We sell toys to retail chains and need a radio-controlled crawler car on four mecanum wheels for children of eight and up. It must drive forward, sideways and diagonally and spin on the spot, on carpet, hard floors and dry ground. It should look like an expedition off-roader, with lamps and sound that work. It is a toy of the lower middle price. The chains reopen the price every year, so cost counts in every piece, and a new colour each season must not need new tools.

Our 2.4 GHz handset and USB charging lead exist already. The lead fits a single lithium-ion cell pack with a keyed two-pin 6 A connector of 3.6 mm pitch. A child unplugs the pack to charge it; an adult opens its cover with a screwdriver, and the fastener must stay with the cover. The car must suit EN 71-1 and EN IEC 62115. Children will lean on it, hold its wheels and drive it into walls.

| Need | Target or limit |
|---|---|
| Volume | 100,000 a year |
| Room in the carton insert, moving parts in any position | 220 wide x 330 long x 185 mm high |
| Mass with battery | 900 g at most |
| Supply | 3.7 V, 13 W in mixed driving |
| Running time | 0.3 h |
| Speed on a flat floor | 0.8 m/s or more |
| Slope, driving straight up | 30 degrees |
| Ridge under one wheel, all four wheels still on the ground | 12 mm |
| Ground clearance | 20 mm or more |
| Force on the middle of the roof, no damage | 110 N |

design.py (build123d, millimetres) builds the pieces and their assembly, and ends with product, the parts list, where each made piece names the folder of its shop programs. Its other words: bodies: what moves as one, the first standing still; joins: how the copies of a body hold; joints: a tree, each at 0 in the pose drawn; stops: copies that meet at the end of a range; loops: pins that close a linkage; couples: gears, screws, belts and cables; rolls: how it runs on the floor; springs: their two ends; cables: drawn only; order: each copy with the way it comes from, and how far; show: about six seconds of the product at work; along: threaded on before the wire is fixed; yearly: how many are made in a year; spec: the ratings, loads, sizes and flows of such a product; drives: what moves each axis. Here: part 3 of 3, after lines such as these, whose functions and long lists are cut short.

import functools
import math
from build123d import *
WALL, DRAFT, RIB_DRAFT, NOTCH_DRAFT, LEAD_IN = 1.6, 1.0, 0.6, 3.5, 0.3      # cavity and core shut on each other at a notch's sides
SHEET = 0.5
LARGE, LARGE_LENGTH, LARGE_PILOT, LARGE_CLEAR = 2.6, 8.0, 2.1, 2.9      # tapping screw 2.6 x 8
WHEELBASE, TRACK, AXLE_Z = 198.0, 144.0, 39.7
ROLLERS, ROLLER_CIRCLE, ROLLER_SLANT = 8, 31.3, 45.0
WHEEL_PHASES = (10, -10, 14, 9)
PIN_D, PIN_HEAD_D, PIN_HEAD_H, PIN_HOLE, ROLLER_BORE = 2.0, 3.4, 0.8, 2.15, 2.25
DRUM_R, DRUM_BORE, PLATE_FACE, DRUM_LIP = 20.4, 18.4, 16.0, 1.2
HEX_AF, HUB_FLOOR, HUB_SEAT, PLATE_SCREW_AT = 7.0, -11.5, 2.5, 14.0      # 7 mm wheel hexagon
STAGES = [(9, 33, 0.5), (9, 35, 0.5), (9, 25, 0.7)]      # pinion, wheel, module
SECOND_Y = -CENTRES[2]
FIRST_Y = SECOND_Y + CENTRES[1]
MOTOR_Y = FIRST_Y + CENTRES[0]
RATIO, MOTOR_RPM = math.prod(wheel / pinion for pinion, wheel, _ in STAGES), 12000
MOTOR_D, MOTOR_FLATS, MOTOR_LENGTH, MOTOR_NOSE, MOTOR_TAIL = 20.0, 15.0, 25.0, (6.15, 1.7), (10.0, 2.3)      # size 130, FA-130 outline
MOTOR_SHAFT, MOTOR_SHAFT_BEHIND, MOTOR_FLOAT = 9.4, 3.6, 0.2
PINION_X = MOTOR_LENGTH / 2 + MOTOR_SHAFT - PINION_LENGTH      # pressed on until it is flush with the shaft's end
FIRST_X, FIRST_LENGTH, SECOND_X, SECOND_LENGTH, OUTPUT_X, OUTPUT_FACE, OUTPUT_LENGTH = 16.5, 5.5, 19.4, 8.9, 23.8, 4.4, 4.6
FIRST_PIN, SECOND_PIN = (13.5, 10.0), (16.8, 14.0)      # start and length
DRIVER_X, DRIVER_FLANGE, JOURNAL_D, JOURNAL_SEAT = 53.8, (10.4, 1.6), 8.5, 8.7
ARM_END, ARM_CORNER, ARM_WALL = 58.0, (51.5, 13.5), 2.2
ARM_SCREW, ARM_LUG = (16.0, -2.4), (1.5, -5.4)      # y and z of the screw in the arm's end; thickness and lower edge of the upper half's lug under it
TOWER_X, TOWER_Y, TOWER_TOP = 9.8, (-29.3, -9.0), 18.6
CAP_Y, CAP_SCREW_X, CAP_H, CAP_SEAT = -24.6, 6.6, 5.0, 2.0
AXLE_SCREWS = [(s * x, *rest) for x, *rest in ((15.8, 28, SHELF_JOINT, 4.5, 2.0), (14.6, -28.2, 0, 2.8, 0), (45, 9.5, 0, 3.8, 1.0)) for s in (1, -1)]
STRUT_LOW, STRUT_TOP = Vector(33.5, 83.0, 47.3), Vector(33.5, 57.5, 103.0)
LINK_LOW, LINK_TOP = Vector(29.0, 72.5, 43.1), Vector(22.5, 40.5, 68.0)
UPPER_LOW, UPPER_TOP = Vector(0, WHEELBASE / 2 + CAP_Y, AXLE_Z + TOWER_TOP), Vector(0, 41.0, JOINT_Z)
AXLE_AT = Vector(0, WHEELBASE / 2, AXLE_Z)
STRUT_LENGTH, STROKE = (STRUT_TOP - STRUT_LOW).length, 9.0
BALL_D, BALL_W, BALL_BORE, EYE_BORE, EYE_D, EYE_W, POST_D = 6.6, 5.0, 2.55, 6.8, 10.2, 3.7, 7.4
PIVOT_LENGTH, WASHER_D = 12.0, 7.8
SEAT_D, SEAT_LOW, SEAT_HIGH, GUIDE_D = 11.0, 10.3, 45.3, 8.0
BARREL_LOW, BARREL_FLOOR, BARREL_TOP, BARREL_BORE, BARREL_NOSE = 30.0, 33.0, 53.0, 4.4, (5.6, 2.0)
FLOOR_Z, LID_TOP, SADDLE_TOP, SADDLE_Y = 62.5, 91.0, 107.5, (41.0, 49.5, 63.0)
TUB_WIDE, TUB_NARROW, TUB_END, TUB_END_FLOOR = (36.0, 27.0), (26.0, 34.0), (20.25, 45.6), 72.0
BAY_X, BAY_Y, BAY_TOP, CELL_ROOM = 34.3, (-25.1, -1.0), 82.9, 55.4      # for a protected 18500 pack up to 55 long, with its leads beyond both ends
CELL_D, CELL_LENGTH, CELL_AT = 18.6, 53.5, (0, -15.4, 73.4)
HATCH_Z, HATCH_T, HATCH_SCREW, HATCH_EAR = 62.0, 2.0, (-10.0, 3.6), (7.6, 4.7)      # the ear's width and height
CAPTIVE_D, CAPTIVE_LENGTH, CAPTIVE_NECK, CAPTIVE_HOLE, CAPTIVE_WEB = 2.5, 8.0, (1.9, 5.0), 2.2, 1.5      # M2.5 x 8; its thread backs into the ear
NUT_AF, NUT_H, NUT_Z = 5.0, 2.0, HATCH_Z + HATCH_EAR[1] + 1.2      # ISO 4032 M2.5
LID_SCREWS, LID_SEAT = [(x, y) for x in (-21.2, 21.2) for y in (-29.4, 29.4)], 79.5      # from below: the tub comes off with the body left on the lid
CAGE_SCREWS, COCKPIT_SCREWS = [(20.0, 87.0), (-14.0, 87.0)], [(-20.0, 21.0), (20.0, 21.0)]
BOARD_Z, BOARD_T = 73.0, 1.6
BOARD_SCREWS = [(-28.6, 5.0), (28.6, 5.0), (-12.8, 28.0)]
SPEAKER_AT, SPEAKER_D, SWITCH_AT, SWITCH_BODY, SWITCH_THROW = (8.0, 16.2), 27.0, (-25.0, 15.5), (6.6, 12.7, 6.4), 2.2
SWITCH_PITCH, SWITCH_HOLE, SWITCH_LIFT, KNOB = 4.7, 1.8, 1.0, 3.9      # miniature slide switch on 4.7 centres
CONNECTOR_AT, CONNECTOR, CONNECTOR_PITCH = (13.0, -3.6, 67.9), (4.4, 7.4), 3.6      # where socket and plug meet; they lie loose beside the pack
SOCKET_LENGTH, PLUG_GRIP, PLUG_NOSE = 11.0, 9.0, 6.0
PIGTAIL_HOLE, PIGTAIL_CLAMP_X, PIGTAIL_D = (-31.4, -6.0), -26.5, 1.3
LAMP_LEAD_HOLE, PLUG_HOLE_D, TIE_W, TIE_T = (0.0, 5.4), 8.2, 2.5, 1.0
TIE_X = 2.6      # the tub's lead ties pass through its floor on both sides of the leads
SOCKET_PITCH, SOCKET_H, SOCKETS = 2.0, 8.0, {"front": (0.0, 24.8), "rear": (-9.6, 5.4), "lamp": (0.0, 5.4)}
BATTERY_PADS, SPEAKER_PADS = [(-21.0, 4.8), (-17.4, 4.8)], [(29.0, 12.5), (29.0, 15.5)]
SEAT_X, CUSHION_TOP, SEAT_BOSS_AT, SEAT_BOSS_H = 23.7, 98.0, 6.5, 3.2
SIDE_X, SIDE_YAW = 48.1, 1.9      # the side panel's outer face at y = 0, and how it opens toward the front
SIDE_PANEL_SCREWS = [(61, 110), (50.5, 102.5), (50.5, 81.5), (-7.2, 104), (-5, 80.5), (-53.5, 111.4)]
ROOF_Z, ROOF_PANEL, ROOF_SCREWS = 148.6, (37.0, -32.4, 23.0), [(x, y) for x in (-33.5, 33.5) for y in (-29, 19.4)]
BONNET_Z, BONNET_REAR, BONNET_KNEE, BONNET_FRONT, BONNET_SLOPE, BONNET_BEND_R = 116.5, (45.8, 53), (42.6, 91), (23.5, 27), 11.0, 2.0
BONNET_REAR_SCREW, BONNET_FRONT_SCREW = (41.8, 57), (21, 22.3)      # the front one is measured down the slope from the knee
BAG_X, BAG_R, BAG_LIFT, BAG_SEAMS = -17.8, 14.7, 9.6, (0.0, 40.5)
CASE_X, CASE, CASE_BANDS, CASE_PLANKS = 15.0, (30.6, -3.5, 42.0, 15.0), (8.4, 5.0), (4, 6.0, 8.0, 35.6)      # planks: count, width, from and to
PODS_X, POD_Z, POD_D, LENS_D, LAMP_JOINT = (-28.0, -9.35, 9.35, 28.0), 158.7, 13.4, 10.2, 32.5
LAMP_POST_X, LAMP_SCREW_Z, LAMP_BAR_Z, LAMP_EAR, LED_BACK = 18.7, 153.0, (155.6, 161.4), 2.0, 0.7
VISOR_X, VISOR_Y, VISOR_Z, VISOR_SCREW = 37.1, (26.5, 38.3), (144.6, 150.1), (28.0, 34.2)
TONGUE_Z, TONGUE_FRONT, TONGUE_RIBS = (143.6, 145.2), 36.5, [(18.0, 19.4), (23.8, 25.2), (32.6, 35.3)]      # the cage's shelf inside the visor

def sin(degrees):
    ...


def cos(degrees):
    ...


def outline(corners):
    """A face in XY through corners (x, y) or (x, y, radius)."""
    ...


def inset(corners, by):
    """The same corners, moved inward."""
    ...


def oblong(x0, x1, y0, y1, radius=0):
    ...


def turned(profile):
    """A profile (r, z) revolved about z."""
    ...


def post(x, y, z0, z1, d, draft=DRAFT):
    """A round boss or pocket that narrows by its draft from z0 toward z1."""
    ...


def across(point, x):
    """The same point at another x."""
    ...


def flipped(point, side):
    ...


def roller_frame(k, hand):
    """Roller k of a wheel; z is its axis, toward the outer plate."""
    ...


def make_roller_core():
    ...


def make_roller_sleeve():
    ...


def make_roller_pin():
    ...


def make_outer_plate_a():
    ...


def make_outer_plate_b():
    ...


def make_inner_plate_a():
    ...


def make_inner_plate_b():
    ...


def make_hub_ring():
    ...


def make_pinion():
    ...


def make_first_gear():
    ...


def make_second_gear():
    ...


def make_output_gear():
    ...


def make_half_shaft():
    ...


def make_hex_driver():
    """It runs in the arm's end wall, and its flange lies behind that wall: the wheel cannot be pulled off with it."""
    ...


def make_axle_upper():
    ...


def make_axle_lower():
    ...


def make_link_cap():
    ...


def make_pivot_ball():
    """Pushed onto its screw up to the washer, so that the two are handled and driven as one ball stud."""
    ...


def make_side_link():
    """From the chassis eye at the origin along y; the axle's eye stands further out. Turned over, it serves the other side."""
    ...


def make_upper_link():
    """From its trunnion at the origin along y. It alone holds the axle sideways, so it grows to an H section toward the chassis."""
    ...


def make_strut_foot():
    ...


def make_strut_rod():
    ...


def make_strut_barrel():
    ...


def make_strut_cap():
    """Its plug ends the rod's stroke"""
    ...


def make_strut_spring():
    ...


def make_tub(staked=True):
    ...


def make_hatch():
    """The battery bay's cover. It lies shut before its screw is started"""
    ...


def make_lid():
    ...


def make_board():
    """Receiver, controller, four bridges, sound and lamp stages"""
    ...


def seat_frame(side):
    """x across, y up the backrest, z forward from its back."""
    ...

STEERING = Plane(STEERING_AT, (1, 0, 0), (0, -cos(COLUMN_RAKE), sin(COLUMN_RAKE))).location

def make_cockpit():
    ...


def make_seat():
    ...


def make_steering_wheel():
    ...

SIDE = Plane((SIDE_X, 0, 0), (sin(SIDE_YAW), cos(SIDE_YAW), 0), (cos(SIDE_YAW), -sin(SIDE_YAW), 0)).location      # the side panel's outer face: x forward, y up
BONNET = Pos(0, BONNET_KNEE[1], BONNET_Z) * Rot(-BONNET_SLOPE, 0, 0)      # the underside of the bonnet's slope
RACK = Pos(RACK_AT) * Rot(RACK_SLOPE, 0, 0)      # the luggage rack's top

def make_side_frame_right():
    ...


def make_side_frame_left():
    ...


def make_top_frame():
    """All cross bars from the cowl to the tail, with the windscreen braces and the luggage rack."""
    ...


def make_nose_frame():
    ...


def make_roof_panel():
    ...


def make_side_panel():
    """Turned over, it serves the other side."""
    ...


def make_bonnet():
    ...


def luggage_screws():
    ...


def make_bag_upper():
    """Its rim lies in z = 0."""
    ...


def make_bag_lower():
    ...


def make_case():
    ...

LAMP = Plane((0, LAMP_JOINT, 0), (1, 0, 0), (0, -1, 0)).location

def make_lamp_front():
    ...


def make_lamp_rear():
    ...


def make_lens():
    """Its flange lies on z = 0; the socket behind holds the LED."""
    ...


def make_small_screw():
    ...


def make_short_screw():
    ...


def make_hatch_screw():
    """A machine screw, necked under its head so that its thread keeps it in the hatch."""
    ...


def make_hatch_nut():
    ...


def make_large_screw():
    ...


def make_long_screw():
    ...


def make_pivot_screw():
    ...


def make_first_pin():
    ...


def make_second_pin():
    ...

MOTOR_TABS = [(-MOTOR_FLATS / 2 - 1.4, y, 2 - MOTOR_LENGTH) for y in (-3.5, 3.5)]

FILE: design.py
def make_motor():
    with BuildPart() as motor:
        with BuildSketch():
            Circle(MOTOR_D / 2)
            Rectangle(MOTOR_FLATS, MOTOR_D, mode=Mode.INTERSECT)
        extrude(amount=-MOTOR_LENGTH)
        add([post(0, 0, 0, MOTOR_NOSE[1], MOTOR_NOSE[0], 0), post(0, 0, -MOTOR_LENGTH, -MOTOR_LENGTH - MOTOR_TAIL[1], MOTOR_TAIL[0], 0)])
        with Locations(*((x + 0.5, y, z) for x, y, z in MOTOR_TABS)):
            Box(2.4, 1.6, 0.4)
        with Locations((MOTOR_TABS[0][0] + 0.3, 0, MOTOR_TABS[0][2] - 0.6)):      # the suppression capacitor
            Box(2.2, 6, 1)
        with Locations((-MOTOR_FLATS / 2, 0, 7 - MOTOR_LENGTH)):      # the PTC, in series with one brush; it lies on the can and takes its heat
            Box(1.8, 5, 6)
        add([post(0, 0, -2, 2 - MOTOR_LENGTH, 13.4, 0), post(0, 0, 3, -MOTOR_LENGTH - 3, PIN_D + 0.08, 0)], mode=Mode.SUBTRACT)
    return motor.part


def make_motor_rotor():
    # The knurl at the shaft's end stands 0.08 proud and bites into the pinion; it is drawn plain
    with BuildPart() as rotor:
        add([post(0, 0, MOTOR_SHAFT, -MOTOR_LENGTH - MOTOR_SHAFT_BEHIND, PIN_D, 0), post(0, 0, -2.1, 2.1 - MOTOR_LENGTH, 12.8, 0)])
    return rotor.part


def make_battery():
    with BuildPart() as battery:
        Cylinder(CELL_D / 2, CELL_LENGTH, rotation=(0, 90, 0))
        fillet(battery.edges().filter_by(GeomType.CIRCLE), 1)
    return battery.part


def make_battery_socket():
    """Its mouth lies in z = 0."""
    with BuildPart() as socket:
        Box(*CONNECTOR, SOCKET_LENGTH, align=(Align.CENTER, Align.CENTER, Align.MAX))
        Box(CONNECTOR[0] - 1.2, CONNECTOR[1] - 1.4, 2 * PLUG_NOSE + 0.4, mode=Mode.SUBTRACT)
    return socket.part


def make_battery_plug():
    with BuildPart() as plug:
        Box(CONNECTOR[0] - 1.17, CONNECTOR[1] - 1.37, PLUG_NOSE, align=(Align.CENTER, Align.CENTER, Align.MAX))
        Box(*CONNECTOR, PLUG_GRIP, align=(Align.CENTER, Align.CENTER, Align.MIN))
    return plug.part


def header(pins, deep, high):
    """A board socket and its keyed plug as one"""
    with BuildPart() as part:
        Box(SOCKET_PITCH * pins + 1.9, deep, high, align=(Align.CENTER, Align.CENTER, Align.MIN))
        with Locations((0, deep / 2, high)):
            Box(SOCKET_PITCH * pins - 3, 1.2, high, mode=Mode.SUBTRACT)
    return part.part


def make_front_socket():
    return header(4, 9.6, 5.4)


def make_rear_socket():
    return header(4, 4.5, SOCKET_H)


def make_lamp_socket():
    return header(2, 4.5, SOCKET_H)


def make_switch():
    """Hangs by its pins from the board's underside, z = 0."""
    wide, long, high = SWITCH_BODY
    bottom = -SWITCH_LIFT - high
    with BuildPart() as switch:
        with Locations((0, 0, bottom)):
            Box(wide, long, high, align=(Align.CENTER, Align.CENTER, Align.MIN))
            Box(KNOB + 0.1, KNOB + SWITCH_THROW, 4, mode=Mode.SUBTRACT)
            with Locations((0, 0, 1.5)):
                Box(5.1, 6 + SWITCH_THROW, 1.1, mode=Mode.SUBTRACT)
        with BuildSketch(), GridLocations(1, SWITCH_PITCH, 1, 3):
            Rectangle(2.8, 2.4)
        extrude(amount=bottom + high - 0.1)
        with BuildSketch(), GridLocations(1, SWITCH_PITCH, 1, 3):
            Rectangle(1.4, 0.8)
        extrude(amount=BOARD_T + 1)
    return switch.part


def make_switch_slider():
    with BuildPart() as slider:
        Box(5, 6, 1)
        Box(KNOB, KNOB, 5.8, align=(Align.CENTER, Align.CENTER, Align.MAX))
    return slider.part


def make_speaker():
    r = SPEAKER_D / 2
    with BuildPart() as speaker:
        add(turned([(0, 1.4), (r - 1.5, 0.4), (r - 1.5, 0), (r, 0), (r, 2), (8, 3), (8, 4.8), (0, 4.8)]))
    return speaker.part


def make_tub_tie():
    """Drawn round its bundle, with its head on +x."""
    wide, high = WALL + 1.8, 2 * TIE_X
    loop = oblong(-wide / 2, wide / 2, -high / 2, high / 2, 0.05)
    with BuildPart() as tie:
        with BuildSketch():
            add(outline(inset(loop, -TIE_T)))
            add(outline(loop), mode=Mode.SUBTRACT)
        extrude(amount=TIE_W / 2, both=True)
        with Locations((wide / 2 + 1.9, 0, 0)):
            Box(3.2, 3.6, TIE_W + 0.4)
    return tie.part


def make_led():
    with BuildPart() as led:
        add(turned([(0, 0), (1.9, 0), (1.9, 1), (1.5, 1), (1.5, 5.16, 1.45), (0, 5.16)]))
        Box(3, 0.5, 4, align=(Align.CENTER, Align.CENTER, Align.MAX))
    return led.part


# ================================================================ where things stand
def facing(at, way, x_way=None):
    return Plane(at, x_way, way).location if x_way else Plane(at, z_dir=way).location

ENDS = {"front": Rot(0, 0, 0), "rear": Rot(0, 0, 180)}
AXLES = [end * Pos(AXLE_AT) for end in ENDS.values()]
WHEEL_NAMES = ("front right", "front left", "rear left", "rear right")
DRIVES = [axle * Rot(0, 0, turn) for axle in AXLES for turn in (0, 180)]      # +x runs out to the wheel
HANDS = (-1, 1, -1, 1)      # the top rollers form an X
WHEELS = [drive * facing((TRACK / 2, 0, 0), (1, 0, 0), (0, 0, 1)) * Rot(0, 0, phase) for drive, phase in zip(DRIVES, WHEEL_PHASES)]
ROLLER_PLACES = [wheel * roller_frame(k, hand) for wheel, hand in zip(WHEELS, HANDS) for k in range(ROLLERS)]
CORNERS = [(end, side) for end in ENDS.values() for side in (1, -1)]
STRUTS = [end * facing(flipped(STRUT_LOW, side), STRUT_TOP - STRUT_LOW, (side, 0, 0)) for end, side in CORNERS]
LINKS = [end * facing(flipped(LINK_TOP, side), Vector(side, 0, 0).cross(across(LINK_LOW - LINK_TOP, 0)), (side, 0, 0)) for end, side in CORNERS]
UPPER_LINKS = [end * facing(UPPER_TOP, Vector(1, 0, 0).cross(UPPER_LOW - UPPER_TOP), (1, 0, 0)) for end in ENDS.values()]
PIVOTS = [end * facing(flipped(p, side), (side, 0, 0)) for end, side in CORNERS for p in (STRUT_LOW, LINK_LOW, STRUT_TOP, LINK_TOP)]
PANELS = [SIDE * Pos(0, 0, -SHEET), Plane((-SIDE_X, 0, 0), (-sin(SIDE_YAW), cos(SIDE_YAW), 0), (cos(SIDE_YAW), sin(SIDE_YAW), 0)).location]
LENSES = [facing((x, LAMP_JOINT, POD_Z), (0, 1, 0), (0, 0, 1)) for x in PODS_X]
PLUGGED = facing(CONNECTOR_AT, (1, 0, 0), (0, 1, 0))
OVER, BOARD_TOP = Rot(180, 0, 0), BOARD_Z + BOARD_T
SLIDER_AT = (SWITCH_AT[0], SWITCH_AT[1] + SWITCH_THROW / 2, BOARD_Z - SWITCH_LIFT - SWITCH_BODY[2] + 1.5)


def on_shaft(y, x, stage=None):
    """The place of a pin, motor or gear in each of the four drives. The shaft that carries this stage's pinion stands as the wheel has turned it."""
    turns = 0 if stage is None else math.prod(-wheel / pinion for pinion, wheel, _ in STAGES[stage:])
    return [drive * facing((x, y, 0), (1, 0, 0), (0, 1, 0)) * Rot(0, 0, phase * turns) for drive, phase in zip(DRIVES, WHEEL_PHASES)]


SCREWS = {
    "Plate screw": [wheel * Pos(x, 0, -1.4) * OVER for wheel in WHEELS for x in (-PLATE_SCREW_AT, PLATE_SCREW_AT)],
    "Wheel screw": [wheel * Pos(0, 0, HUB_SEAT + 2) for wheel in WHEELS],
    "Axle screw": [axle * Pos(x, y, z - grip) * OVER for axle in AXLES for x, y, z, grip, _ in AXLE_SCREWS],
    "Arm screw": [axle * facing((s * (ARM_CORNER[0] + 0.04), *ARM_SCREW), (s, 0, 0)) for axle in AXLES for s in (1, -1)],
    "Cap screw": [axle * Pos(x, CAP_Y, TOWER_TOP + CAP_SEAT) for axle in AXLES for x in (-CAP_SCREW_X, CAP_SCREW_X)],
    "Pivot screw": [pivot * Pos(0, 0, BALL_W / 2) for pivot in PIVOTS],
    "Board screw": [Pos(x, y, BOARD_TOP) for x, y in BOARD_SCREWS],
    "Hatch screw": [Pos(*HATCH_SCREW, HATCH_Z) * OVER],
    "Lid screw": [Pos(x, y, LID_SEAT) * OVER for x, y in LID_SCREWS],
    "Cockpit screw": [Pos(x, y, LID_TOP + WALL) for x, y in COCKPIT_SCREWS],
    "Seat screw": [seat_frame(s) * Pos(0, SEAT_BOSS_AT, -SEAT_BOSS_H - WALL) * OVER for s in (1, -1)],
    "Cage screw": [facing((s * (TUB_WIDE[0] + 2), y, z), (s, 0, 0)) for s in (1, -1) for y, z in CAGE_SCREWS],
    "Side panel screw": [place * Pos(y, z, lift) * turn for place, lift, turn in zip(PANELS, (SHEET, 0), (Rot(0, 0, 0), OVER)) for y, z in SIDE_PANEL_SCREWS],
    "Roof screw": [Pos(x, y, ROOF_Z + SHEET) for x, y in ROOF_SCREWS],
    "Bonnet screw": [place * Pos(s * x, y, SHEET) for place, (x, y) in ((Pos(0, 0, BONNET_Z), BONNET_REAR_SCREW), (BONNET, BONNET_FRONT_SCREW)) for s in (1, -1)],
    "Luggage screw": [RACK * Pos(x, y, -2) * OVER for x, y in luggage_screws()],
    "Lamp screw": [LAMP * Pos(s * LAMP_POST_X, LAMP_SCREW_Z, LAMP_EAR) for s in (1, -1)],
    "Visor screw": [Pos(s * VISOR_SCREW[0], VISOR_SCREW[1], TONGUE_Z[0]) * OVER for s in (1, -1)],
}

if __name__ == "__main__":
    short, small, large, long, pivot_screw = make_short_screw(), make_small_screw(), make_large_screw(), make_long_screw(), make_pivot_screw()
    core, sleeve, roller_pin, hub_ring = make_roller_core(), make_roller_sleeve(), make_roller_pin(), make_hub_ring()
    outer_a, outer_b, inner_a, inner_b = make_outer_plate_a(), make_outer_plate_b(), make_inner_plate_a(), make_inner_plate_b()
    upper, lower, cap, motor, rotor = make_axle_upper(), make_axle_lower(), make_link_cap(), make_motor(), make_motor_rotor()
    pinion, first, second, output = make_pinion(), make_first_gear(), make_second_gear(), make_output_gear()
    first_pin, second_pin, shaft, driver = make_first_pin(), make_second_pin(), make_half_shaft(), make_hex_driver()
    side_link, upper_link, pivot_ball = make_side_link(), make_upper_link(), make_pivot_ball()
    foot, strut_rod, barrel, strut_cap, spring = make_strut_foot(), make_strut_rod(), make_strut_barrel(), make_strut_cap(), make_strut_spring()
    seat, side_panel, lens, led = make_seat(), make_side_panel(), make_lens(), make_led()
    assembly = Compound(children=[
        Location() * make_tub(),  # Tub-1
        Location() * make_lid(),  # Lid-1
        Pos(0, 0, HATCH_Z) * make_hatch(),  # Battery hatch-1
        Pos(*HATCH_SCREW, NUT_Z) * make_hatch_nut(),  # Hatch nut-1
        Pos(CELL_AT) * make_battery(),  # Battery-1
        PLUGGED * make_battery_socket(),  # Battery socket-1
        PLUGGED * make_battery_plug(),  # Battery plug-1
        Pos(0, 0, BOARD_Z) * make_board(),  # Main board-1
        Pos(*SOCKETS["front"], BOARD_TOP) * Pos(0, 3.4) * make_front_socket(),  # Front motor socket-1
        Pos(*SOCKETS["rear"], BOARD_TOP) * make_rear_socket(),  # Rear motor socket-1
        Pos(*SOCKETS["lamp"], BOARD_TOP) * make_lamp_socket(),  # Lamp socket-1
        Pos(*SWITCH_AT, BOARD_Z) * make_switch(),  # Power switch-1
        Pos(SLIDER_AT) * make_switch_slider(),  # Switch slider-1
        Pos(*SPEAKER_AT, FLOOR_Z + WALL) * make_speaker(),  # Speaker-1
        Location() * make_cockpit(),  # Cockpit-1
        *[seat_frame(s) * seat for s in (1, -1)],  # Seat
        STEERING * make_steering_wheel(),  # Steering wheel-1
        Location() * make_side_frame_right(),  # Right side frame-1
        Location() * make_side_frame_left(),  # Left side frame-1
        Location() * make_top_frame(),  # Top frame-1
        Location() * make_nose_frame(),  # Nose frame-1
        Pos(0, 0, ROOF_Z) * make_roof_panel(),  # Roof panel-1
        Location() * make_bonnet(),  # Bonnet-1
        *[place * side_panel for place in PANELS],  # Side panel
        RACK * Pos(BAG_X, 0, BAG_LIFT) * make_bag_upper(),  # Bag upper-1
        RACK * Pos(BAG_X, 0, BAG_LIFT) * make_bag_lower(),  # Bag lower-1
        RACK * Pos(CASE_X, 0, 0) * make_case(),  # Case-1
        LAMP * make_lamp_front(),  # Lamp bar front-1
        LAMP * make_lamp_rear(),  # Lamp bar rear-1
        *[place * lens for place in LENSES],  # Lens
        *[place * Pos(0, 0, -1 - LED_BACK) * led for place in LENSES],  # LED
        *[axle * upper for axle in AXLES],  # Axle upper
        *[axle * lower for axle in AXLES],  # Axle lower
        *[axle * Pos(0, CAP_Y, TOWER_TOP) * cap for axle in AXLES],  # Link cap
        *[end * facing((0, UPPER_TOP.Y, TUB_END_FLOOR + WALL / 2 + 0.9), (0, 1, 0), (0, 0, -1)) * make_tub_tie() for end in ENDS.values()],  # Tub lead tie
        *[place * motor for place in on_shaft(MOTOR_Y, MOTOR_LENGTH / 2)],  # Motor
        *[place * rotor for place in on_shaft(MOTOR_Y, MOTOR_LENGTH / 2)],  # Motor rotor
        *[place * pinion for place in on_shaft(MOTOR_Y, PINION_X, 0)],  # Pinion
        *[place * first for place in on_shaft(FIRST_Y, FIRST_X, 1)],  # First gear
        *[place * first_pin for place in on_shaft(FIRST_Y, FIRST_PIN[0])],  # First gear pin
        *[place * second for place in on_shaft(SECOND_Y, SECOND_X, 2)],  # Second gear
        *[place * second_pin for place in on_shaft(SECOND_Y, SECOND_PIN[0])],  # Second gear pin
        *[place * output for place in on_shaft(0, OUTPUT_X, 3)],  # Output gear
        *[place * shaft for place in on_shaft(0, OUTPUT_X, 3)],  # Half shaft
        *[wheel * Pos(0, 0, DRIVER_X - TRACK / 2) * driver for wheel in WHEELS],  # Hex driver
        *[wheel * outer_a for wheel in WHEELS[1::2]],  # Outer wheel plate A
        *[wheel * outer_b for wheel in WHEELS[0::2]],  # Outer wheel plate B
        *[wheel * OVER * inner_a for wheel in WHEELS[1::2]],  # Inner wheel plate A
        *[wheel * OVER * inner_b for wheel in WHEELS[0::2]],  # Inner wheel plate B
        *[wheel * Pos(0, 0, PLATE_FACE) * hub_ring for wheel in WHEELS],  # Hub ring
        *[place * core for place in ROLLER_PLACES],  # Roller core
        *[place * turn * sleeve for place in ROLLER_PLACES for turn in (Rot(0, 0, 0), OVER)],  # Roller sleeve
        *[place * roller_pin for place in ROLLER_PLACES],  # Roller pin
        *[place * side_link for place in LINKS],  # Side link
        *[place * upper_link for place in UPPER_LINKS],  # Upper link
        *[place * pivot_ball for place in PIVOTS],  # Pivot ball
        *[place * foot for place in STRUTS],  # Strut foot
        *[place * strut_rod for place in STRUTS],  # Strut rod
        *[place * barrel for place in STRUTS],  # Strut barrel
        *[place * strut_cap for place in STRUTS],  # Strut cap
        *[place * Pos(0, 0, SEAT_LOW) * spring for place in STRUTS],  # Strut spring
        *[place * pivot_screw for place in SCREWS["Pivot screw"]],  # Pivot screw
        *[place * small for place in SCREWS["Plate screw"]],  # Plate screw
        *[place * large for place in SCREWS["Wheel screw"]],  # Wheel screw
        *[place * large for place in SCREWS["Axle screw"]],  # Axle screw
        *[place * small for place in SCREWS["Arm screw"]],  # Arm screw
        *[place * small for place in SCREWS["Cap screw"]],  # Cap screw
        *[place * small for place in SCREWS["Board screw"]],  # Board screw
        *[place * make_hatch_screw() for place in SCREWS["Hatch screw"]],  # Hatch screw
        *[place * large for place in SCREWS["Lid screw"]],  # Lid screw
        *[place * small for place in SCREWS["Cockpit screw"]],  # Cockpit screw
        *[place * small for place in SCREWS["Seat screw"]],  # Seat screw
        *[place * large for place in SCREWS["Cage screw"]],  # Cage screw
        *[place * short for place in SCREWS["Side panel screw"]],  # Side panel screw
        *[place * short for place in SCREWS["Roof screw"]],  # Roof screw
        *[place * short for place in SCREWS["Bonnet screw"]],  # Bonnet screw
        *[place * long for place in SCREWS["Luggage screw"]],  # Luggage screw
        *[place * small for place in SCREWS["Lamp screw"]],  # Lamp screw
        *[place * small for place in SCREWS["Visor screw"]],  # Visor screw
    ])


# ================================================================ the product
def point(place, *at):
    return [round(v, 3) for v in (place * Pos(*at)).position]


def way(place, *along):
    return [round(v, 5) for v in ((place * Pos(*along)).position - place.position).normalized()]


def made(name, material, finish):
    return {name: {"folder": name.lower().replace(" ", "_"), "material": material, "finish": finish}}


BLACK, BLUE, GLASSY = "black plastic", "#3c9cf0 plastic", "#5ab0ea translucent plastic"
MOTOR = f"brushed DC motor, size 130, 3.7 V, {MOTOR_RPM} rpm, 7 mN m stall, knurled shaft, with 100 nF suppression capacitor and 0.9 A PTC thermal protector"
SWITCH = "slide switch SPDT 6 A, 12.7 x 6.6 x 6.4"
CONNECTOR_NAME = "battery connector, 2 pins, keyed, 6 A"
pieces = {}
for names, material, finish in (
        (("Tub", "Lid", "Battery hatch", "Cockpit", "Seat", "Steering wheel", "Bag upper", "Bag lower", "Case", "Lamp bar front", "Lamp bar rear", "Axle upper", "Axle lower", "Link cap"), "ABS", BLACK),
        (("Right side frame", "Left side frame", "Top frame", "Nose frame", "Strut foot", "Strut barrel", "Strut cap"), "ABS", BLUE),
        (("Outer wheel plate A", "Outer wheel plate B", "Inner wheel plate A", "Inner wheel plate B"), "PC", GLASSY),
        (("Roof panel", "Bonnet", "Side panel"), "aluminium 5052-H32", "#26282c paint"),
        (("Pinion", "Second gear"), "acetal (POM)", "white plastic"), (("First gear", "Output gear", "Hex driver"), "PA6", "white plastic"),
        (("Side link", "Upper link"), "PA6", BLACK), (("Pivot ball",), "acetal (POM)", BLACK),
        (("Roller pin", "Half shaft", "Strut rod"), "cold-heading steel C10C", "nickel"), (("Strut spring",), "stainless steel 304", "stainless steel"),
        (("Roller core",), "ABS", "#e0262c plastic"), (("Roller sleeve",), "TPE", "black rubber"), (("Hub ring",), "ABS", "chrome"),
        (("Lens",), "PS", "#dfe8ec translucent plastic"), (("Main board",), "FR4", "green")):
    for name in names:
        pieces |= made(name, material, finish)
for size, names in (("2x5", ("Side panel", "Roof", "Bonnet")), ("2x6", ("Plate", "Arm", "Cap", "Board", "Cockpit", "Seat", "Lamp", "Visor")),
                    ("2.6x8", ("Wheel", "Axle", "Lid", "Cage")), ("2.6x12", ("Luggage",))):
    pieces |= {f"{name} screw": {"bought": f"TAPPING {size}", "finish": "nickel"} for name in names}
pieces["Roller pin"]["set"] = pieces["Tub"]["set"] = True
pieces |= {
    "Hatch screw": {"bought": "captive pan-head screw M2.5 x 8, necked, cross recess", "finish": "nickel", "material": "steel", "grams": 0.5,
                    "threads": [{"male": True, "d": CAPTIVE_D, "pitch": 0.45, "from": [0, 0, -CAPTIVE_NECK[1]], "to": [0, 0, -CAPTIVE_LENGTH]}]},
    "Hatch nut": {"bought": "ISO4032 M2.5"},
    "Tub lead tie": {"bought": "cable tie 2.5 x 80", "finish": BLACK, "material": "PA6", "grams": 0.1},
    "Pivot screw": {"bought": "washer-head tapping screw 2.6 x 12, cross recess", "finish": "nickel", "material": "steel", "grams": 0.8,
                    "threads": [{"male": True, "d": LARGE, "pitch": -1.17, "from": [0, 0, 0], "to": [0, 0, -PIVOT_LENGTH]}]},
    "First gear pin": {"bought": "ISO2338 2x10"}, "Second gear pin": {"bought": "ISO2338 2x14"}, "LED": {"bought": "LED 3", "finish": "clear"},
    "Motor": {"bought": MOTOR, "finish": "zinc steel", "material": "steel", "grams": 12},
    "Motor rotor": {"bought": MOTOR, "finish": "steel", "material": "steel", "grams": 5},
    "Battery": {"bought": "lithium-ion battery 18500, 3.7 V 1.2 Ah, with protection board and thermistor", "finish": "#2a62c8 plastic", "grams": 34},
    "Battery socket": {"bought": CONNECTOR_NAME + ", socket", "finish": "white plastic", "material": "PA6", "grams": 0.5},
    "Battery plug": {"bought": CONNECTOR_NAME + ", plug", "finish": "red plastic", "material": "PA6", "grams": 0.5},
    "Front motor socket": {"bought": "JST PH 4-pin side-entry socket with plug, 2 A", "finish": "white plastic", "grams": 0.6},
    "Rear motor socket": {"bought": "JST PH 4-pin socket with plug, 2 A", "finish": "white plastic", "grams": 0.6},
    "Lamp socket": {"bought": "JST PH 2-pin socket with plug, 2 A", "finish": "white plastic", "grams": 0.3},
    "Power switch": {"bought": SWITCH, "finish": "zinc steel", "grams": 1.4}, "Switch slider": {"bought": SWITCH, "finish": BLACK, "grams": 0.1},
    "Speaker": {"bought": "speaker 27 mm, 8 ohm 0.5 W", "finish": "zinc steel", "grams": 5},
}


def copies(name, count, block=0):
    """The names of one run of copies."""
    return [f"{name}-{block * count + k + 1}" for k in range(count)]


def plate(kind, w):
    return f"{kind} wheel plate {'BA'[w % 2]}-{w // 2 + 1}"


def put(names, come_from=None, travel=30, **more):
    return {"put": names.split(", ") if isinstance(names, str) else names, **({"from": come_from, "travel": travel} if come_from else {}), **more}


def screws(name, first=0, count=None):
    """Each screw goes in along its own axis."""
    return [put(f"{name}-{k + 1}", way(place, 0, 0, 1), 14) for k, place in list(enumerate(SCREWS[name]))[first:first + count if count else None]]


def stud(corner, k):
    """A pivot screw with its ball on it goes in through the eye."""
    return put(f"@ball stud {4 * corner + k + 1}", way(PIVOTS[4 * corner + k], 0, 0, 1), 16)


def group(name, *steps):
    return {"group": name, "steps": list(steps)}


HERE, UP, DOWN, ROLLING = Location(), [0, 0, 1], [0, 0, -1], [-1, 0, 0]
BOUNCE, MID_BOUNCE, AXLE_ROLL = 23.2, 13.3, 10.0      # the struts' stroke ends the bounce, and the roll about a degree further on
bodies, joins, joints, stops, loops, couples, drives, springs, order = {"chassis": []}, [], [], [], [], [], [], [], []

# ---------------------------------------------------------------- axles: an upper link, two side links and two struts each
for a, (end, place) in enumerate(ENDS.items()):
    bodies[f"{end} upper link"] = [f"Upper link-{a + 1}"]
    bodies[f"{end} axle"] = [f"Axle upper-{a + 1}", f"Axle lower-{a + 1}", f"Link cap-{a + 1}", *copies("Axle screw", len(AXLE_SCREWS), a),
                             *(c for name in ("Cap screw", "Arm screw", "Motor", "First gear pin", "Second gear pin") for c in copies(name, 2, a)),
                             *(c for name in ("Pivot ball", "Pivot screw") for corner in (2 * a, 2 * a + 1) for c in copies(name, 4, corner)[:2])]
    joints += [{"name": f"{end} bounce", "type": "hinge", "on": "chassis", "moves": f"{end} upper link", "at": point(place, UPPER_TOP), "axis": way(place, 1, 0, 0), "range": [0, BOUNCE], "lifted": True},
               {"name": f"{end} axle", "type": "ball", "on": f"{end} upper link", "moves": f"{end} axle", "at": point(place, UPPER_LOW), "axis": way(place, 0, 1, 0), "lifted": True,
                "range": {"turn": [-AXLE_ROLL, AXLE_ROLL]}, "after": {f"{end} bounce": MID_BOUNCE}}]
for c, ((place, side), name) in enumerate(zip(CORNERS, WHEEL_NAMES)):
    axle_body, n, up = name.split()[0] + " axle", c + 1, way(STRUTS[c], 0, 0, 1)
    bodies |= {f"{name} link": [f"Side link-{n}"], f"{name} strut": [f"Strut barrel-{n}", f"Strut cap-{n}"], f"{name} strut foot": [f"Strut foot-{n}", f"Strut rod-{n}"]}
    joins += [[f"Strut cap-{n}", f"Strut barrel-{n}", "glue"], [f"Strut rod-{n}", f"Strut foot-{n}", "press"]]
    joints += [{"name": f"{name} link", "type": "ball", "on": "chassis", "moves": f"{name} link", "at": point(place, flipped(LINK_TOP, side)), "axis": way(place, 1, 0, 0)},
               {"name": f"{name} strut", "type": "ball", "on": "chassis", "moves": f"{name} strut", "at": point(place, flipped(STRUT_TOP, side)), "axis": way(place, 1, 0, 0)},
               {"name": f"{name} stroke", "type": "slide", "on": f"{name} strut", "moves": f"{name} strut foot", "at": point(STRUTS[c], 0, 0, BARREL_FLOOR), "axis": up, "range": [0, STROKE], "lifted": True}]
    loops += [{"between": [f"{name} link", axle_body], "type": "ball", "at": point(place, flipped(LINK_LOW, side)), "axis": way(place, 1, 0, 0)},
              {"between": [f"{name} strut foot", axle_body], "type": "ball", "at": point(STRUTS[c], 0, 0, 0), "axis": way(place, 1, 0, 0)}]
    stops += [{"joint": f"{name} stroke", "at": 0, "between": [f"Strut rod-{n}", f"Strut barrel-{n}"]}, {"joint": f"{name} stroke", "at": STROKE, "between": [f"Strut rod-{n}", f"Strut cap-{n}"]}]
    springs += [{"copy": f"Strut spring-{n}", "from": [f"{name} strut foot", point(STRUTS[c], 0, 0, SEAT_LOW)], "to": [f"{name} strut", point(STRUTS[c], 0, 0, SEAT_HIGH)]}]
    order += [group(f"{name} strut", put(f"Strut barrel-{n}"), put(f"Strut rod-{n}", up, 50), put(f"Strut spring-{n}", way(STRUTS[c], 0, 0, -1), 45),
                    put(f"Strut foot-{n}", way(STRUTS[c], 0, 0, -1)), put(f"Strut cap-{n}", up))]
for k, pivot in enumerate(PIVOTS):
    joins += [[f"Pivot ball-{k + 1}", f"Pivot screw-{k + 1}", "press"]]
    order += [group(f"ball stud {k + 1}", put(f"Pivot screw-{k + 1}"), put(f"Pivot ball-{k + 1}", way(pivot, 0, 0, -1), 14))]

# ---------------------------------------------------------------- wheels: a motor and three spur stages each, 40 to 1
for w, (name, wheel, drive) in enumerate(zip(WHEEL_NAMES, WHEELS, DRIVES)):
    axle_body, n, out = name.split()[0] + " axle", w + 1, way(wheel, 0, 0, 1)
    bodies |= {f"{name} wheel": [plate("Outer", w), plate("Inner", w), *copies("Roller pin", ROLLERS, w), *copies("Plate screw", 2, w),
                                 *(f"{part}-{n}" for part in ("Hub ring", "Wheel screw", "Hex driver", "Half shaft", "Output gear"))],
               f"{name} second gear": [f"Second gear-{n}"], f"{name} first gear": [f"First gear-{n}"], f"{name} motor": [f"Motor rotor-{n}", f"Pinion-{n}"]}
    joins += [[f"Pinion-{n}", f"Motor rotor-{n}", "press"], [f"Output gear-{n}", f"Half shaft-{n}", "press"], [f"Hex driver-{n}", f"Half shaft-{n}", "press"], [f"Hub ring-{n}", plate("Outer", w), "glue"]]
    shafts = [("motor", MOTOR_Y, 0), ("first gear", FIRST_Y, FIRST_X + 2), ("second gear", SECOND_Y, SECOND_X + 2), ("wheel", 0, ARM_END - 1)]
    joints += [{"name": f"{name} {part}", "type": "hinge", "on": axle_body, "moves": f"{name} {part}", "at": point(drive, x, y, 0), "axis": ROLLING} for part, y, x in shafts]
    gears = [f"{part}-{n}" for part in ("Pinion", "First gear", "Second gear", "Output gear")]
    couples += [{"follows": f"{name} {shafts[k][0]}", "drive": f"{name} {shafts[k + 1][0]}", "ratio": -STAGES[k][1] / STAGES[k][0], "between": gears[k:k + 2]} for k in (2, 1, 0)]
    # 7 mN m at 2.5 A on the bare cell; the bridge limits the motor to 1.25 A, and each mesh loses a tenth.
    drives += [{"joint": f"{name} wheel", "by": [f"Motor-{n}", f"Motor rotor-{n}"], "rated": 0.065, "peak": 0.10, "speed": round(MOTOR_RPM * 6 / RATIO)}]
    rollers = []
    for k in range(ROLLERS):
        r, roller = ROLLERS * w + k, f"{name} roller {k + 1}"
        place, sleeves = ROLLER_PLACES[r], copies("Roller sleeve", 2, r)
        bodies[roller] = [f"Roller core-{r + 1}", *sleeves]
        joins += [[f"Roller pin-{r + 1}", plate("Inner", w), "stake"]]
        joints += [{"name": roller, "type": "hinge", "on": f"{name} wheel", "moves": roller, "at": point(place, 0, 0, 0), "axis": way(place, 0, 0, 1)}]
        order += [group(roller, put(f"Roller core-{r + 1}"), put(sleeves[0], way(place, 0, 0, 1), 20), put(sleeves[1], way(place, 0, 0, -1), 20))]
        rollers += [put(f"@{roller}", way(place, 1, 0, 0), 20), put(f"Roller pin-{r + 1}", way(place, 0, 0, 1), 48)]
    order += [group(f"{name} wheel", put(plate("Inner", w)), put(plate("Outer", w), out), *screws("Plate screw", 2 * w, 2), *rollers, put(f"Hub ring-{n}", out, 10)),
              group(f"{name} motor", put(f"Motor-{n}, Motor rotor-{n}"), put(f"Pinion-{n}", out, 12)),
              group(f"{name} first gear", put(f"First gear pin-{n}"), put(f"First gear-{n}", out, 12)),
              group(f"{name} second gear", put(f"Second gear pin-{n}"), put(f"Second gear-{n}", out, 16)),
              group(f"{name} shaft", put(f"Half shaft-{n}"), put(f"Output gear-{n}", out, 45), put(f"Hex driver-{n}", out, 15))]

# ---------------------------------------------------------------- chassis and body
bodies["switch slider"] = ["Switch slider-1"]
joints += [{"name": "power switch", "type": "slide", "on": "chassis", "moves": "switch slider", "at": list(SLIDER_AT), "axis": [0, -1, 0], "range": [0, SWITCH_THROW]}]
stops += [{"joint": "power switch", "at": at, "between": ["Switch slider-1", "Power switch-1"]} for at in (0, SWITCH_THROW)]
BOARD_PARTS = ["Front motor socket-1", "Rear motor socket-1", "Lamp socket-1"]
joins += [*([part, "Main board-1", "solder"] for part in (*BOARD_PARTS, "Power switch-1")), ["Speaker-1", "Tub-1", "glue"], ["Hatch nut-1", "Tub-1", "press"], ["Tub-1", "Hatch nut-1", "stake"],
          ["Steering wheel-1", "Cockpit-1", "glue"], *([frame, f"{side} side frame-1", "glue"] for frame in ("Top frame-1", "Nose frame-1") for side in ("Right", "Left")),
          *([f"LED-{k + 1}", f"Lens-{k + 1}", "glue"] for k in range(len(PODS_X))), *([f"Lens-{k + 1}", "Lamp bar front-1", "glue"] for k in range(len(PODS_X))),
          ["Battery plug-1", "Battery socket-1", "press"]]
for a, end in enumerate(ENDS):
    # Each shaft is laid into its own half bearings, and rolls into mesh with the one before as it goes down.
    trains = [put(f"@{name} {part}", UP) for part in ("second gear", "first gear", "motor", "shaft") for name in WHEEL_NAMES[2 * a:2 * a + 2]]
    order += [group(f"{end} axle", put(f"Axle lower-{a + 1}"), *trains, put(f"Axle upper-{a + 1}", UP),
                    *screws("Axle screw", len(AXLE_SCREWS) * a, len(AXLE_SCREWS)), *screws("Arm screw", 2 * a, 2),
                    put(f"Upper link-{a + 1}", UP, 15), put(f"Link cap-{a + 1}", UP, 15), *screws("Cap screw", 2 * a, 2))]
order += [group("board", put("Main board-1"), put(BOARD_PARTS, UP, 10), put("Power switch-1, Switch slider-1", DOWN, 10)),
          group("cockpit", put("Cockpit-1"), put("Steering wheel-1", way(STEERING, 0, 0, 1), 14), put(copies("Seat", 2), way(seat_frame(1), 0, 1, 0), 40), *screws("Seat screw")),
          *(group(f"lamp {k + 1}", put(f"Lens-{k + 1}"), put(f"LED-{k + 1}", [0, -1, 0], 10)) for k in range(len(PODS_X))),
          group("lamp bar", put("Lamp bar front-1"), *(put(f"@lamp {k + 1}", [0, -1, 0], 15) for k in range(len(PODS_X))), put("Lamp bar rear-1", [0, -1, 0], 15), *screws("Lamp screw")),
          group("top frame", put("Top frame-1"), put("@lamp bar", UP, 15), *screws("Visor screw"), put("Case-1", way(RACK, 0, 0, 1)), put("Bag lower-1", way(RACK, 0, 0, 1)),
                put("Bag upper-1", way(RACK, 0, 0, 1)), *screws("Luggage screw"))]
struts, links = [], []
for c, name in enumerate(WHEEL_NAMES):
    out = way(PIVOTS[4 * c], 0, 0, 1)
    struts += [put(f"@{name} strut", out, 40), stud(c, 2)]
    links += [put(f"Side link-{c + 1}", out), stud(c, 3), stud(c, 1)]
order += [group("body", put("Lid-1"), *struts, put("@cockpit", UP, 40), *screws("Cockpit screw"),
                put("Right side frame-1", [1, 0, 0]), *screws("Cage screw", 0, 2), put("@top frame", [-1, 0, 0], 110), put("Left side frame-1", [-1, 0, 0]), *screws("Cage screw", 2, 2),
                put("Nose frame-1", [0, 1, 0]), put("Bonnet-1", UP, 12), *screws("Bonnet screw"), put("Roof panel-1", UP, 1, path=[[0, 0, 2], [0, -70, 0]]), *screws("Roof screw"),
                put("Side panel-1", way(PANELS[0], 0, 0, 1), 10), put("Side panel-2", way(PANELS[1], 0, 0, -1), 10), *screws("Side panel screw")),
          put("Tub-1"), put("Hatch nut-1", UP), put("Speaker-1", UP), put("@board", UP), *screws("Board screw"),
          *(put(f"@{end} axle", UP, 60) for end in ENDS), put(copies("Tub lead tie", 2), in_place="tied"), *links,
          put("@body", UP, 60), *screws("Lid screw"), *(stud(c, 0) for c in range(len(CORNERS))),
          *(put(f"@{name} wheel", way(wheel, 0, 0, 1)) for name, wheel in zip(WHEEL_NAMES, WHEELS)), *screws("Wheel screw"),
          group("connector", put("Battery socket-1"), put("Battery plug-1", way(PLUGGED, 0, 0, 1), 10)), put("Battery-1", DOWN), put("@connector", DOWN),
          put("Battery hatch-1", turn={"at": [0, BAY_Y[0], FLOOR_Z + WALL], "axis": [-1, 0, 0], "angle": 18}, path=[[0, 3.5 * cos(18), -3.5 * sin(18)], [0, 0, -20]]), *screws("Hatch screw")]


def lead(d, colour, *points):
    """A wire through points given as body, frame, place and heading."""
    return {"d": d, "finish": f"{colour} plastic", "through": [[body, point(frame, *at), way(frame, *along)] for body, frame, at, along in points]}


def on_chassis(frame, *points):
    return [("chassis", frame, at, along) for at, along in points]


def motor_lead(end, axle, side, level):
    """From one tab of a motor over the inner motor, out between the housing's halves and through the tub's end to the board.
    The harness is laid in with its plug on; the housing's clamp and a tie in the tub take a pull."""
    ribbon, pin = side * (1.2 - 0.6 * level), side * SOCKET_PITCH * (1 - 0.5 * level)
    tab = (side * (-MOTOR_TABS[0][2] - MOTOR_LENGTH / 2 - 0.2), -side * (MOTOR_Y + MOTOR_TABS[0][0]), level * MOTOR_TABS[1][1])
    inside = [(tab, (-side, 0, 0)), ((side * (4.8 + 0.9 * level), 0, 5.4 + 2.2 * level), (-0.15 * side, -0.1, 1)), ((side * 3.2, -MOTOR_Y, 12.4 + 0.7 * level), (-0.2 * side, -1, 0)),
              ((ribbon, -19.8 - 0.6 * level, 6.5), (0, -0.3, -1)), ((ribbon, TOWER_Y[0] + 3.5, 0), (0, -1, 0)), ((ribbon, TOWER_Y[0] - 0.5, 0), (0, -1, 0)), ((ribbon - 2, TOWER_Y[0] - 6.5, 7), (-0.25, -0.35, 1))]
    sill = TUB_END_FLOOR + WALL + 1.2
    bow = (f"{end} upper link", ENDS[end], (1.2 * ribbon - 5.8, 56, 63.5), (0, -0.62, 0.78))      # the slack hangs beside the upper link
    tub = [((ribbon, TUB_END[1] + 0.6, sill), (0, -1, 0.1)), ((ribbon, UPPER_TOP.Y - 2, sill), (0, -1, 0))]
    if end == "front":
        tub += [((pin, SOCKETS[end][1] + 8.2, BOARD_TOP + 2), (0, -1, 0))]
    else:
        (sx, sy), top, over = SOCKETS[end], BOARD_TOP + SOCKET_H, BAY_TOP + 3.9
        tub += [((2 + ribbon, 32.5, 81.5), (0.25, -0.6, 0.8)), ((6 + pin, 23, over), (0.3, -1, 0)), ((pin - sx, over - top - sy, over), (0, -1, 0)), ((pin - sx, -sy, top), DOWN)]
    return lead(1.1, "black", *((f"{end} axle", axle, at, along) for at, along in inside), bow, *on_chassis(ENDS[end], *tub))


def lamp_leads(colour, s):
    """From the lamp socket, with a loop in the tunnel that lets the tub come off, up behind the windscreen braces, then from LED to LED."""
    (sx, sy), x, y, z = SOCKETS["lamp"], 0.5 * s, LAMP_JOINT - LED_BACK - 1.9, POD_Z + s
    feed = on_chassis(HERE, ((sx + s, sy, BOARD_TOP + SOCKET_H), UP), ((x, sy, 89), UP), ((x, sy + 4, 92.2), (0, 1, 0)), ((x, 28, 92.2), (0, 1, 0)), ((x, 30.3, 94.5), UP),
                      ((x, 28, 96.8), (0, -1, 0)), ((x, sy + 4, 96.8), (0, -1, 0)), ((x, sy + 0.5, 100.5), UP), ((x, 14, 107.5), (0, 1, 0.4)), ((x, 27, 122), (0, 0.3, 1)), ((x, 28.6, TONGUE_Z[0]), UP),
                      ((x, 28.8, TONGUE_Z[1] + 1), (0, 0.1, 1)), ((x, y + 0.9, LAMP_BAR_Z[0] - 0.6), UP), ((s * 4.6, y + 0.3, z), (s, 0, 0)), ((s * (PODS_X[2] - 0.25), y, z), (s, 0, 0)))
    links = [on_chassis(HERE, ((a + 0.25, y - 0.7, z), (1, 0.2, 0)), ((a + 4, y + 1.3, z), (1, 0.3, 0)), ((b - 4, y + 1.3, z), (1, -0.3, 0)), ((b - 0.25, y - 0.7, z), (1, -0.2, 0))) for a, b in zip(PODS_X, PODS_X[1:])]
    return [lead(0.7, colour, *points) for points in (feed, *links)]


# Supply: one rail, BAT+, 3.7 V (4.2 V charged) from the protected 18500 pack, 3.6 A mean and 5.3 A with all four bridges at their limit, by two 22 AWG leads, the keyed
#   6 A battery connector, the resettable fuse F1 (holds 4 A) and the 6 A slide switch, which cuts everything. The socket's pigtail comes 60 mm out of the bay.
#   2.5 V at 50 mA comes from BAT+ by the regulator U1, for the controller U2 and the 2.4 GHz receiver U3, which both run down to 2.2 V.
# Front left and front right motor: bridges A and B of U4 (DRV8833, each chopped at 1.25 A by its shunt), by the 2 A front motor socket and two 26 AWG leads each.
# Rear right and rear left motor: bridges A and B of U5, by the rear motor socket and two 26 AWG leads each.
# A jammed motor takes 2.3 W at that limit, until the PTC on its can opens.
# Four LEDs in parallel: switched by Q1 through the lamp socket. Speaker: switched by Q2 through two pads under the board.
# There is no brake, encoder, sensor, fan or stop button; the controller shorts the motors when the signal is lost.
# The controller's program, the handset and the charging lead are not part of this design
cables = [motor_lead(end, axle, side, level) for end, axle in zip(ENDS, AXLES) for side in (1, -1) for level in (1, -1)]

for colour, s, battery_pad, speaker_pad in zip(("red", "black"), (-1, 1), BATTERY_PADS, SPEAKER_PADS):
    (x, y, z), (hole_x, hole_y), roof = CONNECTOR_AT, PIGTAIL_HOLE, BAY_TOP + 1.5 + PIGTAIL_D / 2
    z, lane, pocket = z - s * CONNECTOR_PITCH / 2, hole_y - s * CONNECTOR_PITCH / 2, hole_x + 0.7 * s
    cables += [lead(PIGTAIL_D, colour, *on_chassis(HERE, ((CELL_LENGTH / 2, y - 8, z), (1, 0, 0)), ((CELL_LENGTH / 2 + 4.6, y - 4, z), (0, 1, 0)), ((CELL_LENGTH / 2, y, z), (-1, 0, 0)),
                                                   ((x + PLUG_GRIP, y, z), (-1, 0, 0)))),
               lead(PIGTAIL_D, colour, *on_chassis(HERE, ((*battery_pad, BOARD_TOP), UP), ((*battery_pad, 82), UP), ((battery_pad[0] - 0.5, 0, roof + 1.2), (-0.2, -1, 0)),
                                                   ((PIGTAIL_CLAMP_X + 1, lane, roof), (-1, 0, 0)), ((PIGTAIL_CLAMP_X - 1.6, lane, roof), (-1, 0, 0)), ((pocket, lane, BAY_TOP - 1), DOWN),
                                                   ((pocket, -14, 77.6), (0, -1, 0)), ((pocket, -22.5, (77.6 + z) / 2), DOWN), ((pocket, -14, z), (0, 1, 0)), ((pocket, y - 4.5, z), (0, 1, 0)),
                                                   ((hole_x + 5.5, y, z), (1, 0, 0)), ((x - SOCKET_LENGTH, y, z), (1, 0, 0)))),
               lead(0.8, colour, *on_chassis(HERE, ((SPEAKER_AT[0] + 8, speaker_pad[1] - 0.9, FLOOR_Z + WALL + 3.8), (1, 0, 0)), ((*speaker_pad, BOARD_Z), UP))),
               *lamp_leads(colour, s)]

SLIDE_RIGHT = {f"{name} wheel": hand for name, hand in zip(WHEEL_NAMES, HANDS)}
show = [{"move": {"power switch": SWITCH_THROW}, "seconds": 0.3}, {"light": True, "seconds": 0.3}, {"move": {"roll": 250}, "seconds": 1.3},
        {"move": {"front bounce": MID_BOUNCE, "rear bounce": MID_BOUNCE}, "seconds": 0.5},
        {"move": {"front axle.turn": AXLE_ROLL, "rear axle.turn": AXLE_ROLL}, "seconds": 0.5}, {"move": {"front axle.turn": -AXLE_ROLL, "rear axle.turn": -AXLE_ROLL}, "seconds": 0.7},
        {"move": {"front axle.turn": 0, "rear axle.turn": 0}, "seconds": 0.4}, {"move": {"front bounce": 0, "rear bounce": 0}, "seconds": 0.4},
        {"move": {joint: 360 + 360 * hand for joint, hand in SLIDE_RIGHT.items()}, "seconds": 1.5}]

product = {
    "name": "RC mecanum-wheel crawler toy car", "yearly": 100000, "pieces": pieces, "bodies": bodies, "joins": joins, "joints": joints, "stops": stops, "loops": loops,
    "couples": couples, "drives": drives, "springs": springs, "cables": cables, "order": order, "show": show,
    "rolls": {"along": [0, 1, 0], "wheels": [[f"{name} wheel", *copies("Roller sleeve", 2 * ROLLERS, w)] for w, name in enumerate(WHEEL_NAMES)]},
    "spec": {"grams": 770, "size": [180, None, None], "volts": 3.7, "watts": 13, "run_hours": 0.3},
}
